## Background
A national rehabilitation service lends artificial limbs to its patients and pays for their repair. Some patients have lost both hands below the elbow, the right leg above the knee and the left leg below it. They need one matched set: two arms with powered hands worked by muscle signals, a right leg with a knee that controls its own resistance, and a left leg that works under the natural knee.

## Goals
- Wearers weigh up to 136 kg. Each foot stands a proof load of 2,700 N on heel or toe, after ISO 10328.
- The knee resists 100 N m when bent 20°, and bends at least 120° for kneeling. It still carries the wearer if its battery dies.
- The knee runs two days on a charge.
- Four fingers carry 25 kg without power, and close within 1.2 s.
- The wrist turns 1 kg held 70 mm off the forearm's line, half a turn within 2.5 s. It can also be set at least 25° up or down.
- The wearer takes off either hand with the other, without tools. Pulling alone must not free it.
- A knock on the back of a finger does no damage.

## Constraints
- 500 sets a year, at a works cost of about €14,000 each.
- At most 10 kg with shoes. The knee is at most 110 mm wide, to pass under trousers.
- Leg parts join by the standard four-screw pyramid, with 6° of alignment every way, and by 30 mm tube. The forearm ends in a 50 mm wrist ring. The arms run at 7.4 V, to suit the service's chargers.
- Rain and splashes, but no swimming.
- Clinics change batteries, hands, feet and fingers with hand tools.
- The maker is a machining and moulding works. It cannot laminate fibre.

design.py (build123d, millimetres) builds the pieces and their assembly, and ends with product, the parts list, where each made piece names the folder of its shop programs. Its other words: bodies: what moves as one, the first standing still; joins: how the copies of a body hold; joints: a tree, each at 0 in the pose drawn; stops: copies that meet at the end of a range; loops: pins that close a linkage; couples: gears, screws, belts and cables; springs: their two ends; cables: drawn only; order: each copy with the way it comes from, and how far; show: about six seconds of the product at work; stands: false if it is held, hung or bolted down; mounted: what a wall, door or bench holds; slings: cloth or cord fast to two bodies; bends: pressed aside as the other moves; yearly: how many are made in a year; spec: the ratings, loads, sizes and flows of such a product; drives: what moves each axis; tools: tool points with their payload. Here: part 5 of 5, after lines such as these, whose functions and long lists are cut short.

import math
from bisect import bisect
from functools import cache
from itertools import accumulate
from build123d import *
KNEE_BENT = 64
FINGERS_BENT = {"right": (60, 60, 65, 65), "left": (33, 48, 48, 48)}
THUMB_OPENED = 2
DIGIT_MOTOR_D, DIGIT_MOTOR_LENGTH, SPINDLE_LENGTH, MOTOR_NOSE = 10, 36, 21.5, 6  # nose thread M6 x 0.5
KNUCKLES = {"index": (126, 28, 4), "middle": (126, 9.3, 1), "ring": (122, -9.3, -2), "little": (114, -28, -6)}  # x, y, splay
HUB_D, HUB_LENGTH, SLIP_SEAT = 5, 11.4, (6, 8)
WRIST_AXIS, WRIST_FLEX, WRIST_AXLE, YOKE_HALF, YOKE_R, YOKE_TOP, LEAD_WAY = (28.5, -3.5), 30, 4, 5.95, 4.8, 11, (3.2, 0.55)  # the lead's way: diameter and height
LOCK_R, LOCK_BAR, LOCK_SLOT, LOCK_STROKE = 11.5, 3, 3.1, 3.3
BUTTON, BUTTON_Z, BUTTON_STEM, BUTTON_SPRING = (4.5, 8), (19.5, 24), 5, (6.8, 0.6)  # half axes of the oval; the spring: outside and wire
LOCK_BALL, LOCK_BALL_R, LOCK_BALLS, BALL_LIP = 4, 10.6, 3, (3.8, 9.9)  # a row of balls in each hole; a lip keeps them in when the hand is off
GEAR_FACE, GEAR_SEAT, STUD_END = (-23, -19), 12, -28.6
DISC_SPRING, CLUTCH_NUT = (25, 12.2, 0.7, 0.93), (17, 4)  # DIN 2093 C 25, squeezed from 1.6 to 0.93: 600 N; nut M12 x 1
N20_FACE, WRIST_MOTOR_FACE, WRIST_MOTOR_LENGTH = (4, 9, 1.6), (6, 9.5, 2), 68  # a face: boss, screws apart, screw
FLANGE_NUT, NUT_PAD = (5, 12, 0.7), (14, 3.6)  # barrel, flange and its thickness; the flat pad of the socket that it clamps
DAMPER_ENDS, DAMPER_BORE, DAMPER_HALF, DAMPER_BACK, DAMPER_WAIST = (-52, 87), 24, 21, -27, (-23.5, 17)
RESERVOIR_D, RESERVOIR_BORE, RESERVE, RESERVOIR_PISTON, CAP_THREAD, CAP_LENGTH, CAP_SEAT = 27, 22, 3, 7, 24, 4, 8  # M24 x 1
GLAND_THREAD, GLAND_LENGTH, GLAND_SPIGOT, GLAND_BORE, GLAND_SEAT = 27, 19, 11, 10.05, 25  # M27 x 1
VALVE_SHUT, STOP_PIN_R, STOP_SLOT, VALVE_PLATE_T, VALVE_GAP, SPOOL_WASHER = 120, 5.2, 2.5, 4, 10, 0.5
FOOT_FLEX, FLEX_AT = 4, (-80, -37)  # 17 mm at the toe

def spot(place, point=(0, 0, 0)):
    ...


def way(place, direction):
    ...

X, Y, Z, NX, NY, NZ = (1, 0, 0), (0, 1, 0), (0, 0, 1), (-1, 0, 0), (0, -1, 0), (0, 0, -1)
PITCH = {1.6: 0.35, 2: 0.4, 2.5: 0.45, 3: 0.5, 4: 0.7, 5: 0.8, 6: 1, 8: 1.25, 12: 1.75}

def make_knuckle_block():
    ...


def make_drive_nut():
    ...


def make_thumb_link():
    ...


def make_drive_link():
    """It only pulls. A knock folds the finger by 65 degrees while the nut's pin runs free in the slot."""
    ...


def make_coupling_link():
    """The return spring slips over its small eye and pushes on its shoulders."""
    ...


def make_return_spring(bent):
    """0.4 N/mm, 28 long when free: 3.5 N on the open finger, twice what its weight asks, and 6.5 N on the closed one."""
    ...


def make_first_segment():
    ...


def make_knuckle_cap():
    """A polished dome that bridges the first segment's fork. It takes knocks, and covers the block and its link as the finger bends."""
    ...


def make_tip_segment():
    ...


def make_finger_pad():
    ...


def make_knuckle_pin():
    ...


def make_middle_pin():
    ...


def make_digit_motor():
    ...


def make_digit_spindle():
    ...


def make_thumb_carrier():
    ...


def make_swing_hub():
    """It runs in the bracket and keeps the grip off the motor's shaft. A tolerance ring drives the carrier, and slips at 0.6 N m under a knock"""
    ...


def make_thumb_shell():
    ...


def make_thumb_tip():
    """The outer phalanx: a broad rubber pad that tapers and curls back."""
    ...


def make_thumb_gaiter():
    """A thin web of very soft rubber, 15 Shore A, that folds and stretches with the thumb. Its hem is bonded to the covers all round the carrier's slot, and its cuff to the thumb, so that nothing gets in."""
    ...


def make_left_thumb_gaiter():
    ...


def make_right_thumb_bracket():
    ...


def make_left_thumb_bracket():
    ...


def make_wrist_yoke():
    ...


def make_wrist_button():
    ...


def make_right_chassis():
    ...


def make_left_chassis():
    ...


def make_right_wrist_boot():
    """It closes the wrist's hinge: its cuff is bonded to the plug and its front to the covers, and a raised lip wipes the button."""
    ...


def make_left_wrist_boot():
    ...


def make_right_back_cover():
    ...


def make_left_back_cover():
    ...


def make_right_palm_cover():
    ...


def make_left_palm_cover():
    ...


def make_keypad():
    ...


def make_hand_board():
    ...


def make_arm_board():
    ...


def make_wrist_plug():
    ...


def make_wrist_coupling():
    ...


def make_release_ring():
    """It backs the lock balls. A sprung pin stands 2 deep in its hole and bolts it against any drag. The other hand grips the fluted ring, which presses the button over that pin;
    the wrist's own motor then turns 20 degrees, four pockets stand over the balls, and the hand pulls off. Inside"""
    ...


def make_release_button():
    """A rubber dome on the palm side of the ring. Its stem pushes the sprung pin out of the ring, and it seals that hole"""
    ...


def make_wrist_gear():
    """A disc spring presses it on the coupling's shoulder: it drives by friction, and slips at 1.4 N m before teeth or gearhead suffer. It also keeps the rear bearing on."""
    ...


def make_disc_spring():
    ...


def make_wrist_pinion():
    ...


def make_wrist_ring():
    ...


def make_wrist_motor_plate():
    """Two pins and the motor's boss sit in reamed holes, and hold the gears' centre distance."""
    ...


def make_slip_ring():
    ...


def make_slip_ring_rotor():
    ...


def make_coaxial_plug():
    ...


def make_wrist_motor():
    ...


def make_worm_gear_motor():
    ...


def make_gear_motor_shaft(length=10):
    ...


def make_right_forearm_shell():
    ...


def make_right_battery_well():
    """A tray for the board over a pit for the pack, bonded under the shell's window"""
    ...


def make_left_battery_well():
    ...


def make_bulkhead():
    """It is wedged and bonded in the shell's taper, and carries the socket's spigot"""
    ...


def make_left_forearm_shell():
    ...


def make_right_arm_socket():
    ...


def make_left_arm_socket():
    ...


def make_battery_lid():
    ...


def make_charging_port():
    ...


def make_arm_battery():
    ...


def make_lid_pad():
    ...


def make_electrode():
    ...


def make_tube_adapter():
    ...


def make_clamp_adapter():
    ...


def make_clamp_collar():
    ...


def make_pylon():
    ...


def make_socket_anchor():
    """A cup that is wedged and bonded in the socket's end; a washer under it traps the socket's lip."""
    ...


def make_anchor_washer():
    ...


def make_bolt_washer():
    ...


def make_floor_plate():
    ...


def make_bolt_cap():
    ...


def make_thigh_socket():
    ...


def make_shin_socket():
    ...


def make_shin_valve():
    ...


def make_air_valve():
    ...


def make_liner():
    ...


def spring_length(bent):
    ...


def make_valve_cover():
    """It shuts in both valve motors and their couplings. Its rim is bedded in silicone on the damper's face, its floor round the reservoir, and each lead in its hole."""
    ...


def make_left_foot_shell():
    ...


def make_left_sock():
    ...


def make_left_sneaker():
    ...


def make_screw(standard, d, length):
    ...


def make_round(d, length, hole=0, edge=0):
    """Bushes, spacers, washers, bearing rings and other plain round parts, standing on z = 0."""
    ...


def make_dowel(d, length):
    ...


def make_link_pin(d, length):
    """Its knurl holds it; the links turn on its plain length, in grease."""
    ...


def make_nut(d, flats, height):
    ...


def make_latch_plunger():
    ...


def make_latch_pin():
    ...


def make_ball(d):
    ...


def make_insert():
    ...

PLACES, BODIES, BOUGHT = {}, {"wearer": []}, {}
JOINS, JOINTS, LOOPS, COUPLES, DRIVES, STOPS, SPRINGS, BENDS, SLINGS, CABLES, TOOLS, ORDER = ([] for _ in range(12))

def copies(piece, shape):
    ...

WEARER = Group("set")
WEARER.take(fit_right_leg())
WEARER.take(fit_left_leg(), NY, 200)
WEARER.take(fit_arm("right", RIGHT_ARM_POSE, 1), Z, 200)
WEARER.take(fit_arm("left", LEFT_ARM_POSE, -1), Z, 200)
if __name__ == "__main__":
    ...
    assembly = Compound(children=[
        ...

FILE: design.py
        *copies("Button screw M4x20", make_screw("ISO7380", 4, 20)),  # Button screw M4x20
        *copies("Thigh socket", make_thigh_socket()),  # Thigh socket
        *copies("Socket anchor", make_socket_anchor()),  # Socket anchor
        *copies("Thigh anchor", make_socket_anchor()),  # Thigh anchor
        *copies("Floor plate", make_floor_plate()),  # Floor plate
        *copies("Bolt cap", make_bolt_cap()),  # Bolt cap
        *copies("Right battery well", make_right_battery_well()),  # Right battery well
        *copies("Left battery well", make_left_battery_well()),  # Left battery well
        *copies("Bulkhead", make_bulkhead()),  # Bulkhead
        *copies("Anchor washer", make_anchor_washer()),  # Anchor washer
        *copies("Bolt washer", make_bolt_washer()),  # Bolt washer
        *copies("Shin valve", make_shin_valve()),  # Shin valve
        *copies("Valve cover", make_valve_cover()),  # Valve cover
        *copies("Air valve", make_air_valve()),  # Air valve
        *copies("Shin socket", make_shin_socket()),  # Shin socket
        *copies("Clamp adapter", make_clamp_adapter()),  # Clamp adapter
        *copies("Clamp collar", make_clamp_collar()),  # Clamp collar
        *copies("Pylon", make_pylon()),  # Pylon
        *copies("Tube adapter", make_tube_adapter()),  # Tube adapter
        *copies("Left foot shell", make_left_foot_shell()),  # Left foot shell
        *copies("Left sock", make_left_sock()),  # Left sock
        *copies("Left sneaker", make_left_sneaker()),  # Left sneaker
        *copies("Liner", make_liner()),  # Liner
        *copies("Wrist ring", make_wrist_ring()),  # Wrist ring
        *copies("Wrist bearing outer ring", make_round(37, 7, 29.2, 0.3)),  # Wrist bearing outer ring
        *copies("Wrist bearing inner ring", make_round(28.8, 7, 25)),  # Wrist bearing inner ring
        *copies("Wrist coupling", make_wrist_coupling()),  # Wrist coupling
        *copies("Wrist gear", make_wrist_gear()),  # Wrist gear
        *copies("Disc spring", make_disc_spring()),  # Disc spring
        *copies("Clutch nut", make_nut(GEAR_SEAT, *CLUTCH_NUT)),  # Clutch nut
        *copies("Wrist motor plate", make_wrist_motor_plate()),  # Wrist motor plate
        *copies("Wrist motor", make_wrist_motor()),  # Wrist motor
        *copies("Wrist motor shaft", make_gear_motor_shaft()),  # Wrist motor shaft
        *copies("Pan screw M2x4", make_screw("ISO7045", 2, 4)),  # Pan screw M2x4
        *copies("Wrist pinion", make_wrist_pinion()),  # Wrist pinion
        *copies("Slip ring", make_slip_ring()),  # Slip ring
        *copies("Slip ring rotor", make_slip_ring_rotor()),  # Slip ring rotor
        *copies("Spacer 10", make_round(4.5, 10, 2.7)),  # Spacer 10
        *copies("Right forearm shell", make_right_forearm_shell()),  # Right forearm shell
        *copies("Countersunk screw M3x8", make_screw("ISO10642", 3, 8)),  # Countersunk screw M3x8
        *copies("Arm board", make_arm_board()),  # Arm board
        *copies("Tapping screw 2.2x8", make_screw("TAPPING", 2.2, 8)),  # Tapping screw 2.2x8
        *copies("Tapping screw 2.2x16", make_screw("TAPPING", 2.2, 16)),  # Tapping screw 2.2x16
        *copies("Arm battery", make_arm_battery()),  # Arm battery
        *copies("Battery lid", make_battery_lid()),  # Battery lid
        *copies("Charging port", make_charging_port()),  # Charging port
        *copies("Lid pad", make_lid_pad()),  # Lid pad
        *copies("Right arm socket", make_right_arm_socket()),  # Right arm socket
        *copies("Electrode", make_electrode()),  # Electrode
        *copies("Insert", make_insert()),  # Insert
        *copies("Countersunk screw M3x6", make_screw("ISO10642", 3, 6)),  # Countersunk screw M3x6
        *copies("Right chassis", make_right_chassis()),  # Right chassis
        *copies("Wrist plug", make_wrist_plug()),  # Wrist plug
        *copies("Dowel 4x8", make_dowel(4, 8)),  # Dowel 4x8
        *copies("Coaxial plug", make_coaxial_plug()),  # Coaxial plug
        *copies("Cable bush", make_round(8.6, 4, 2.9, 0.5)),  # Cable bush
        *copies("Right thumb bracket", make_right_thumb_bracket()),  # Right thumb bracket
        *copies("Thumb carrier", make_thumb_carrier()),  # Thumb carrier
        *copies("Dowel 3x8", make_dowel(3, 8)),  # Dowel 3x8
        *copies("Tolerance ring", make_round(SLIP_SEAT[0] + 0.06, SLIP_SEAT[1], HUB_D - 0.1)),  # Tolerance ring
        *copies("Swing hub", make_swing_hub()),  # Swing hub
        *copies("Swing motor", make_worm_gear_motor()),  # Swing motor
        *copies("Swing motor shaft", make_gear_motor_shaft()),  # Swing motor shaft
        *copies("Cap screw M2x16", make_screw("ISO4762", 2, 16)),  # Cap screw M2x16
        *copies("Cap screw M2.5x12", make_screw("ISO4762", 2.5, 12)),  # Cap screw M2.5x12
        *copies("Knuckle block", make_knuckle_block()),  # Knuckle block
        *copies("Drive nut", make_drive_nut()),  # Drive nut
        *copies("Drive link", make_drive_link()),  # Drive link
        *copies("Thumb link", make_thumb_link()),  # Thumb link
        *copies("Link pin 2x4", make_link_pin(2, 4)),  # Link pin 2x4
        *copies("Digit motor", make_digit_motor()),  # Digit motor
        *copies("Digit spindle", make_digit_spindle()),  # Digit spindle
        *copies("Coupling link", make_coupling_link()),  # Coupling link
        *copies("Link pin 2x10", make_link_pin(2, 10)),  # Link pin 2x10
        *copies("First segment", make_first_segment()),  # First segment
        *copies("Knuckle pin", make_knuckle_pin()),  # Knuckle pin
        *copies("Link pin 2x16", make_link_pin(2, 16)),  # Link pin 2x16
        *copies("Tip segment", make_tip_segment()),  # Tip segment
        *copies("Middle pin", make_middle_pin()),  # Middle pin
        *copies("Link pin 3x8", make_link_pin(3, 8)),  # Link pin 3x8
        *copies("Return spring at 33", make_return_spring(33)),  # Return spring at 33
        *copies("Return spring at 48", make_return_spring(48)),  # Return spring at 48
        *copies("Return spring at 60", make_return_spring(60)),  # Return spring at 60
        *copies("Return spring at 65", make_return_spring(65)),  # Return spring at 65
        *copies("Finger pad", make_finger_pad()),  # Finger pad
        *copies("Pan screw M2x5", make_screw("ISO7045", 2, 5)),  # Pan screw M2x5
        *copies("Hand board", make_hand_board()),  # Hand board
        *copies("Right palm cover", make_right_palm_cover()),  # Right palm cover
        *copies("Cap screw M2x8", make_screw("ISO4762", 2, 8)),  # Cap screw M2x8
        *copies("Thumb shell", make_thumb_shell()),  # Thumb shell
        *copies("Right back cover", make_right_back_cover()),  # Right back cover
        *copies("Keypad", make_keypad()),  # Keypad
        *copies("Thumb gaiter", make_thumb_gaiter()),  # Thumb gaiter
        *copies("Left thumb gaiter", make_left_thumb_gaiter()),  # Left thumb gaiter
        *copies("Thumb tip", make_thumb_tip()),  # Thumb tip
        *copies("Knuckle cap", make_knuckle_cap()),  # Knuckle cap
        *copies("Wrist yoke", make_wrist_yoke()),  # Wrist yoke
        *copies("Link pin 4x20", make_link_pin(4, 20)),  # Link pin 4x20
        *copies("Dowel 3x20", make_dowel(3, 20)),  # Dowel 3x20
        *copies("Wrist button", make_wrist_button()),  # Wrist button
        *copies("Button spring", make_round(BUTTON_SPRING[0], BUTTON_Z[0] - YOKE_TOP, BUTTON_SPRING[0] - 2 * BUTTON_SPRING[1])),  # Button spring
        *copies("Right wrist boot", make_right_wrist_boot()),  # Right wrist boot
        *copies("Left wrist boot", make_left_wrist_boot()),  # Left wrist boot
        *copies("Release button", make_release_button()),  # Release button
        *copies("Lock ball", make_ball(LOCK_BALL)),  # Lock ball
        *copies("Latch plunger", make_latch_plunger()),  # Latch plunger
        *copies("Latch pin", make_latch_pin()),  # Latch pin
        *copies("Release ring", make_release_ring()),  # Release ring
        *copies("Set screw M3x8", make_screw("ISO4026", 3, 8)),  # Set screw M3x8
        *copies("Left forearm shell", make_left_forearm_shell()),  # Left forearm shell
        *copies("Left arm socket", make_left_arm_socket()),  # Left arm socket
        *copies("Left chassis", make_left_chassis()),  # Left chassis
        *copies("Left thumb bracket", make_left_thumb_bracket()),  # Left thumb bracket
        *copies("Left palm cover", make_left_palm_cover()),  # Left palm cover
        *copies("Left back cover", make_left_back_cover()),  # Left back cover
    ])


def made(material, finish, *names, **more):
    return {name: {"folder": name.lower().replace(" ", "_"), "material": material, "finish": finish, **more} for name in names}


def bought(what, material, finish, grams, **more):
    return {"bought": what, "material": material, "finish": finish, "grams": grams, **more}

def thread(male, d, pitch, z0, z1, y=0):
    return {"male": male, "d": d, "pitch": pitch, "from": [0, y, z0], "to": [0, y, z1]}


def gear_motor(name, what, grams, face=N20_FACE):
    _, apart, d = face
    return {name: bought(what, "steel", "zinc steel", grams, threads=[thread(False, d, PITCH[d], 0, -1.5 * d, s * apart / 2) for s in (1, -1)]), name + " shaft": bought(what, "steel", "steel", 0.8)}


def hands(fingers, thumb, swing):
    move = {}
    for which, drawn in FINGERS_BENT.items():
        move |= {f"{which} {finger}": to - bent for finger, to, bent in zip(KNUCKLES, fingers or drawn, drawn)}
        move |= {f"{which} thumb": THUMB_OPENED - thumb, f"{which} thumb swing": swing}
    return move


def wrists(pressed, flexed):
    return {f"{which} wrist {joint}": to for which in FINGERS_BENT for joint, to in (("button", -LOCK_STROKE * pressed), ("flexion", flexed))}


def knee(bent):
    return {"knee": bent - KNEE_BENT, "reservoir": spring_length(bent) - spring_length(KNEE_BENT)}


def load(piece, copy, newtons, point):
    place = PLACES[piece][copy - 1]
    return {"on": f"{piece}-{copy}", "newtons": newtons, "way": way(place, Z), "at": spot(place, point)}


ALLOY, HARD_STAINLESS, STAINLESS = "aluminium 7075-T6", "stainless steel 420", "stainless steel 303"
SPINDLE_MOTOR = "coreless spindle gear motor 10 mm, 7.4 V, 40000 rpm, planetary 25:1, thrust bearing, Hall encoder, M3 lead screw"
SPUR_MOTOR = "enclosed miniature spur gear motor 12 x 10 with two-line Hall counter"
WORM_MOTOR = "miniature worm gear motor 12 x 19, 1000:1, self-locking to 0.8 N m, with Hall counter, 6 V, 30 rpm"
PIN_PLUNGER = "press-in spring plunger 4 x 9, stainless, with 2.8 mm pin, stroke 2.2, 3 to 8 N"
CARBON_BLADE = "carbon fibre split C spring, not a catalogue part: laminated to this drawing and proof-tested by a composites works"
SLIP_RING = "capsule slip ring 12.4 mm, 4 ways, 5 A, with coaxial socket"

product = {
    "name": "Four-limb prosthesis set",
    "yearly": 500,
    "pieces": {
        **made("PA6-GF30", "#d9dde2 paint", "Right forearm shell", "Left forearm shell"),
        **made("PA6-GF30", "#d9dde2 plastic", "Right battery well", "Left battery well", "Bulkhead"),
        **made("PA12", "#d9dde2 paint", "Battery lid"),
        **made("silicone", "#8d97a6 plastic", "Right arm socket", "Left arm socket"),
        **made("PA12", "#1b1e24 plastic", "Right back cover", "Left back cover", "Right palm cover", "Left palm cover", "First segment", "Tip segment", "Thumb shell"),
        **made("PA12", "#14171c plastic", "Knee cap"),
        **made("rubber EPDM", "#14171c plastic", "Shin protector", "Calf protector", "Ankle cover"),
        **made("PA12", "#14171c paint", "Board hood", "Valve cover"),
        **made("PA12", "#2a3039 paint", "Thigh socket"),
        **made("PA12", "#4b5262 paint", "Shin socket"),
        **made("rubber NBR", "black rubber", "Finger pad", "Thumb tip", "Release button"),
        **made("silicone", "#9aa0ab plastic", "Keypad"),
        **made("silicone", "black rubber", "Hood gasket", "Cell gasket"),
        **made("rubber CR", "black rubber", "Thumb gaiter", "Left thumb gaiter", "Right wrist boot", "Left wrist boot"),
        **made("rubber NR", "black rubber", "Extension bumper", "Heel bumper"),
        **made(ALLOY, "aluminium", "Wrist yoke", "Right chassis", "Left chassis", "Right thumb bracket", "Left thumb bracket", "Wrist ring", "Rod eye"),
        **made(ALLOY, "black anodised", "Knuckle block", "Wrist button", "Thumb carrier", "Clamp collar", "Knee frame", "Knee head", "Cell case"),
        **made(ALLOY, "black anodised", "Wrist coupling", threads=[thread(True, GEAR_SEAT, 1, STUD_END, GEAR_FACE[0])]),
        **made(ALLOY, "black anodised", "Damper body", threads=[thread(False, GLAND_THREAD, 1, DAMPER_ENDS[1], DAMPER_ENDS[1] - GLAND_LENGTH + GLAND_SPIGOT), thread(False, CAP_THREAD, 1, DAMPER_ENDS[0], DAMPER_ENDS[0] + CAP_LENGTH + 1.5)]),
        **made(ALLOY, "aluminium", "Reservoir cap", threads=[thread(True, CAP_THREAD, 1, 0, CAP_LENGTH)]),
        **made("spring steel", "steel", "Assist spring"),
        **made(HARD_STAINLESS, "blackened steel", "Release ring"),
        **made(ALLOY, "aluminium", "Socket anchor"),
        **made(ALLOY, "aluminium", "Thigh anchor", folder="socket_anchor"),
        **made("aluminium 6061-T6", "aluminium", "Wrist motor plate"),
        **made(ALLOY, "aluminium", "Pylon", "Floor plate", "Valve motor plate"),
        **made(HARD_STAINLESS, "stainless steel", "Pyramid", "Foot mount", "Socket receiver", "Tube adapter", "Clamp adapter", "Sensor tube", "Wrist plug", "Wrist pinion", "Coupling link", "Valve spool", "Bolt washer"),
        **made(STAINLESS, "stainless steel", "Knuckle pin", "Middle pin", "Valve hub", "Swing hub"),
        **made("stainless steel 316", "chrome", "Knuckle cap"),
        **made("stainless steel 304", "stainless steel", "Drive link", "Thumb link", "Anchor washer"),
        **made("phosphor bronze", "bronze", "Drive nut", "Damper piston", "Reservoir piston", "Coupler disc", "Wrist gear"),
        **made("phosphor bronze", "bronze", "Damper gland", threads=[thread(True, GLAND_THREAD, 1, 0, GLAND_SPIGOT - GLAND_LENGTH)]),
        **made("hardened shaft steel", "chrome", "Damper rod", "Knee axle"),
        **made("FR4", "green plastic", "Hand board", "Arm board", "Knee board"),
        **gear_motor("Wrist motor", "coreless motor 12 mm with gearhead 256:1, self-locking by a two-way roller back-stop to 0.8 N m, and Hall counter, 7.4 V, 45 rpm, 0.3 N m", 41, WRIST_MOTOR_FACE),
        "Swing motor": bought(WORM_MOTOR, "steel", "zinc steel", 17),
        "Swing motor shaft": bought(WORM_MOTOR, "steel", "steel", 0.8),
        **gear_motor("Valve motor", SPUR_MOTOR + ", high power, 210:1, 6 V, 150 rpm", 9.2),
        "Digit motor": bought(SPINDLE_MOTOR, "steel", "stainless steel", 15, threads=[thread(True, MOTOR_NOSE, 0.5, 0, 3.6)]),
        "Digit spindle": bought(SPINDLE_MOTOR, "steel", "steel", 1.5, threads=[thread(True, 3, 0.5, 3.6, SPINDLE_LENGTH)]),
        "Slip ring": bought(SLIP_RING, "ABS", "black plastic", 6),
        "Slip ring rotor": bought(SLIP_RING, "ABS", "black plastic", 2),
        "Coaxial plug": bought("coaxial wrist plug, 4 poles, 5 A", "brass", "brass", 2),
        "Wrist bearing outer ring": {"bought": "BEARING 6805"},
        "Wrist bearing inner ring": {"bought": "BEARING 6805"},
        "Arm battery": bought("rechargeable lithium polymer pack, two cells 103450, 7.4 V, 2 Ah, with protection board and thermistor", "lithium cell", "blue plastic", 74),
        "Lid pad": bought("self-adhesive foam pad 20 x 16 x 3", "foam", "black foam", 0.1),
        "Cable bush": bought("silicone cable grommet for an 8 mm hole and a 3 mm lead, 4 long", "silicone", "black rubber", 0.25),
        "Charging port": bought("magnetic charging port with on-off switch, 8.4 V, 6 A", "ABS", "dark grey plastic", 4),
        "Electrode": bought("myoelectric skin electrode with amplifier and titanium contacts", "ABS", "grey plastic", 4.5),
        "Toe nut": {"bought": "ISO4032 M6"},
        "Insert": bought("flanged sleeve nut M3, stainless, flange 12, barrel 5.1 x 3.6", "stainless steel", "stainless steel", 0.8, threads=[thread(False, 3, 0.5, 0, -NUT_PAD[1] - FLANGE_NUT[2])]),
        "Lock ball": {"bought": "BALL 4"},
        "Latch plunger": bought(PIN_PLUNGER, "stainless steel", "stainless steel", 0.5),
        "Latch pin": bought(PIN_PLUNGER, "stainless steel", "stainless steel", 0.25),
        "Disc spring": bought("disc spring DIN 2093 C 25, 25 x 12.2 x 0.7, free height 1.6", "spring steel", "blackened steel", 2.05),
        **{f"Return spring at {bent}": bought("compression spring 0.5 x 5.4, free length 28, stainless, 11 active coils, 0.4 N/mm", "stainless steel", "stainless steel", 0.3)
           for fingers in FINGERS_BENT.values() for bent in fingers},  # one spring, at the length that each finger's bend gives it
        "Button spring": bought("compression spring 0.6 x 6.8, free length 14, stainless, 4 active coils, 1.2 N/mm", "stainless steel", "stainless steel", 0.26),
        "Clutch nut": bought("thin hexagon nut M12 x 1, 17 across flats, 4 high", "steel", "zinc steel", 4.3, threads=[thread(False, GEAR_SEAT, 1, 0, CLUTCH_NUT[1])]),
        "Tolerance ring": bought("corrugated tolerance ring 5 x 6 x 8, stainless spring steel, slips at 0.6 N m", "stainless steel", "stainless steel", 0.15),
        "Port plug": bought("sealing expander plug 4 x 4, 345 bar, its serrated sleeve set into the bore by a ball", "stainless steel", "stainless steel", 0.35),
        "Spool washer": bought("PTFE thrust washer 3.1 x 5.6 x 0.5", "PTFE", "white plastic", 0.02),
        "Spacer 16": bought("aluminium spacer 4.3 x 6 x 16", "aluminium", "aluminium", 0.6),
        "Spacer 10": bought("aluminium spacer 2.7 x 4.5 x 10", "aluminium", "aluminium", 0.3),
        "Spacer 1": bought("nylon spacer 2.2 x 4.5 x 1", "PA6", "white plastic", 0.02),
        "Needle bearing": bought("drawn cup needle bearing HK1210, 12 x 16 x 10", "steel", "steel", 4.6),
        "Thrust washer": bought("PTFE thrust washer 12 x 18 x 0.4", "PTFE", "white plastic", 0.1),
        "Axle washer": bought("large washer ISO 7093, 6.4 x 18 x 1.6", "stainless steel", "stainless steel", 2.8),
        "Eye bush": bought("wrapped composite bush 8 x 10 x 12", "steel", "bronze", 2.4),
        "Trunnion bush": bought("wrapped composite bush 8 x 10 x 6", "steel", "bronze", 1.2),
        "Rod seal": bought("hydraulic rod seal 10 x 18 x 5, polyurethane u-cup, 400 bar", "TPU", "blue plastic", 0.8),
        "Piston O-ring": {"bought": "ORING 20.5x2"},
        "Guide ring": bought("split piston guide ring 24 x 20.9 x 2.4, carbon-filled PTFE", "PTFE", "dark grey plastic", 0.55, flexible=True),
        "Gland O-ring": {"bought": "ORING 22.5x1.5"},
        "Reservoir O-ring": {"bought": "ORING 19.5x1.5"},
        "Spool O-ring": {"bought": "ORING 4.3x1"},
        "Check valve": bought("press-in check valve 5 mm, 280 bar", "stainless steel", "stainless steel", 0.9),
        "Angle magnet": bought("ring magnet 30 x 22 x 2, magnetised across, neodymium", "steel", "chrome", 4.9),
        "Angle sensor": bought("two-axis Hall angle sensor, potted, 6 x 5, 3.3 V", "ABS", "black plastic", 0.5),
        "Gauge strip": bought("two foil strain gauge bridges 30 apart, with amplifiers, potted, 3.3 V", "FR4", "orange plastic", 0.7),
        "Knee battery": bought("rechargeable lithium pouch cell 803040, 3.7 V, 1 Ah, 8 x 30 x 42, with protection board and thermistor", "lithium cell", "aluminium", 20),
        "Cell pad": bought("double-sided foam pad 42 x 30 x 1", "foam", "black foam", 0.3),
        "Sound vent": bought("self-adhesive watertight acoustic membrane, polyurethane, 7 mm", "TPU", "black plastic", 0.02),
        "Charging coil": bought("inductive charging receiver with coil and lithium charger, potted, 20 mm, 4.2 V, 0.3 A", "copper", "copper", 3),
        "Air valve": bought("one-way expulsion valve for suction sockets, 22 mm", "PA6", "black plastic", 9),
        "Shin valve": bought("expulsion valve with screw cap and release button for suction sockets, 22 mm", "PA6", "black plastic", 9),
        "Bolt cap": bought("silicone sealing cap for an M12 socket head in a 22 mm hole, 23 x 7", "silicone", "black rubber", 1.5),
        "Liner": bought("fabric-covered silicone liner, 3 mm, with sealing ring", "silicone", "#b4b6ba plastic", 450),
        "Foot blade head": bought(CARBON_BLADE, "carbon fibre laminate", "#15171a plastic", 85),
        "Foot blade": bought(CARBON_BLADE, "carbon fibre laminate", "#15171a plastic", 235),
        "Sole plate": bought("carbon fibre sole spring, not a catalogue part: laminated to this drawing and proof-tested by a composites works", "carbon fibre laminate", "#15171a plastic", 105),
        "Right foot shell": bought("cosmetic foot shell, size 28, right", "foam", "#d8b79c plastic", 210),
        "Left foot shell": bought("cosmetic foot shell, size 28, left", "foam", "#d8b79c plastic", 210),
        "Right sock": bought("sock, as worn on the right", "fabric", "white fabric", 20, prop=True),
        "Left sock": bought("sock, as worn on the left", "fabric", "white fabric", 20, prop=True),
        "Right sneaker": bought("sneaker, size 44, right", "leather", "white plastic", 480, prop=True),
        "Left sneaker": bought("sneaker, size 44, left", "leather", "white plastic", 480, prop=True),
        **BOUGHT,
    },
    "bodies": BODIES, "joins": JOINS, "joints": JOINTS, "loops": LOOPS, "couples": COUPLES, "stops": STOPS, "springs": SPRINGS, "bends": BENDS, "slings": SLINGS, "drives": DRIVES, "tools": TOOLS,
    # Each arm: a 7.4 V pack gives up to 3.5 A, by its red lead through the port's switch and its black lead, to the arm board, and by the
    # 3 mm lead (4 x AWG 24) through slip ring and coaxial plug to the hand board. Each board makes its own 3.3 V, 150 mA.
    #   Wrist motor and its Hall counter: a DRV8213 on the arm board, limited to 1.8 A, one 2 mm lead (5 x AWG 28).
    #   Two electrodes: analog inputs of the arm board, one 1.5 mm lead each.
    #   Five digit motors, the swing motor and their Hall counters: a DRV8213 each on the hand board, one 2 mm lead each.
    #   Each of these bridges reports its current to the processor, and chops it at a limit that the processor sets: 0.35 A while the digits
    #   close together or find their ends, 1.8 A while one at a time tightens to the chosen grip. The 6 V swing motor gets a third of that, and 80 % duty.
    #   Spindles, worm and the wrist's back-stop lock themselves, so there are no brakes, and no current flows while they hold. Under 6.6 V the hand only opens.
    #   The port charges the pack at 8.4 V, 1 A, by a red and a black lead; its switch cuts all drives.
    # Knee: a 3.7 V cell gives up to 2 A by a red and a black lead to the knee board; the coil charges it at 0.3 A. Its processor is a Bluetooth module,
    # through which the prosthetist enters the weight, zeroes the gauges and tunes the valves. Of its three 3.3 V rails, it switches two.
    #   Two valve motors and their two-line Hall counters: a DRV8838 (1.8 A) each, one 2 mm lead each. Bridges and counters are on only while a spool moves.
    #   Each count is zeroed on the spool's stops at waking, and each setting is reached from the open side, which takes up the backlash.
    #   The flexion valve goes back to its stance setting while the shin swings forward and its oil passes the other valve, so that it bears at heel strike.
    #   Angle sensor: an analog input, one 1.5 mm lead. Two gauge strips: two analog inputs and one 1.6 mm lead each. Their 48 mA flow for 0.8 ms in every 10.
    #   A day of 16 hours takes 65 mAh for them, 65 for processor and motion sensor, and 120 for the motors in 4000 strides: the cell lasts three days. At rest all sleeps.
    #   Under 3.4 V the knee beeps, sets the flexion valve for stance and opens the extension valve; a 470 mF capacitor does that if the cell drops out.
    "cables": CABLES,
    "order": ORDER + WEARER.steps,
    "show": [
        {"move": {**hands((0, 0, 0, 0), 55, 0), **wrists(True, 0), **knee(3), "flexion valve": VALVE_SHUT}, "seconds": 1.3},
        {"move": {**hands((0, 0, 0, 0), 55, 72), **wrists(True, -WRIST_FLEX), "right wrist": -60, "left wrist": -75, **knee(34), "flexion valve": 0, "extension valve": 60}, "seconds": 1.1},
        {"move": {**hands((32, 32, 75, 75), 20, 72), **knee(KNEE_BENT), "extension valve": 0}, "seconds": 1},
        {"move": {**hands((10, 10, 10, 10), 50, 0), **wrists(True, 0), "right wrist": 0, "left wrist": 0, **knee(14), "right foot flex": -FOOT_FLEX, "left foot flex": FOOT_FLEX}, "seconds": 1.4},
        {"move": {**hands(None, THUMB_OPENED, 0), **wrists(False, 0), **knee(KNEE_BENT), "right foot flex": 0, "left foot flex": 0}, "seconds": 1.2},
    ],
    "stands": False,
    "mounted": ["Thigh socket-1", "Shin socket-1", "Liner-1", "Right arm socket-1", "Left arm socket-1"],  # on the wearer's limbs
    "spec": {
        "grams": 9800,
        "volts": 7.4,
        "loads": [{"in": "Damper body-1", "bar": 125},  # 100 N m at a knee that is bent 20 degrees
                  *(load("First segment", k, 61, (20, 0, -7)) for k in (1, 2, 3, 4)),  # 25 kg on four fingers
                  *(load("Sole plate", k, 2700, (x, 0, -175)) for k in (1, 2) for x in (120, -70))],  # proof load after ISO 10328 on toe or heel: twice the weight of a 136 kg wearer
    },
}
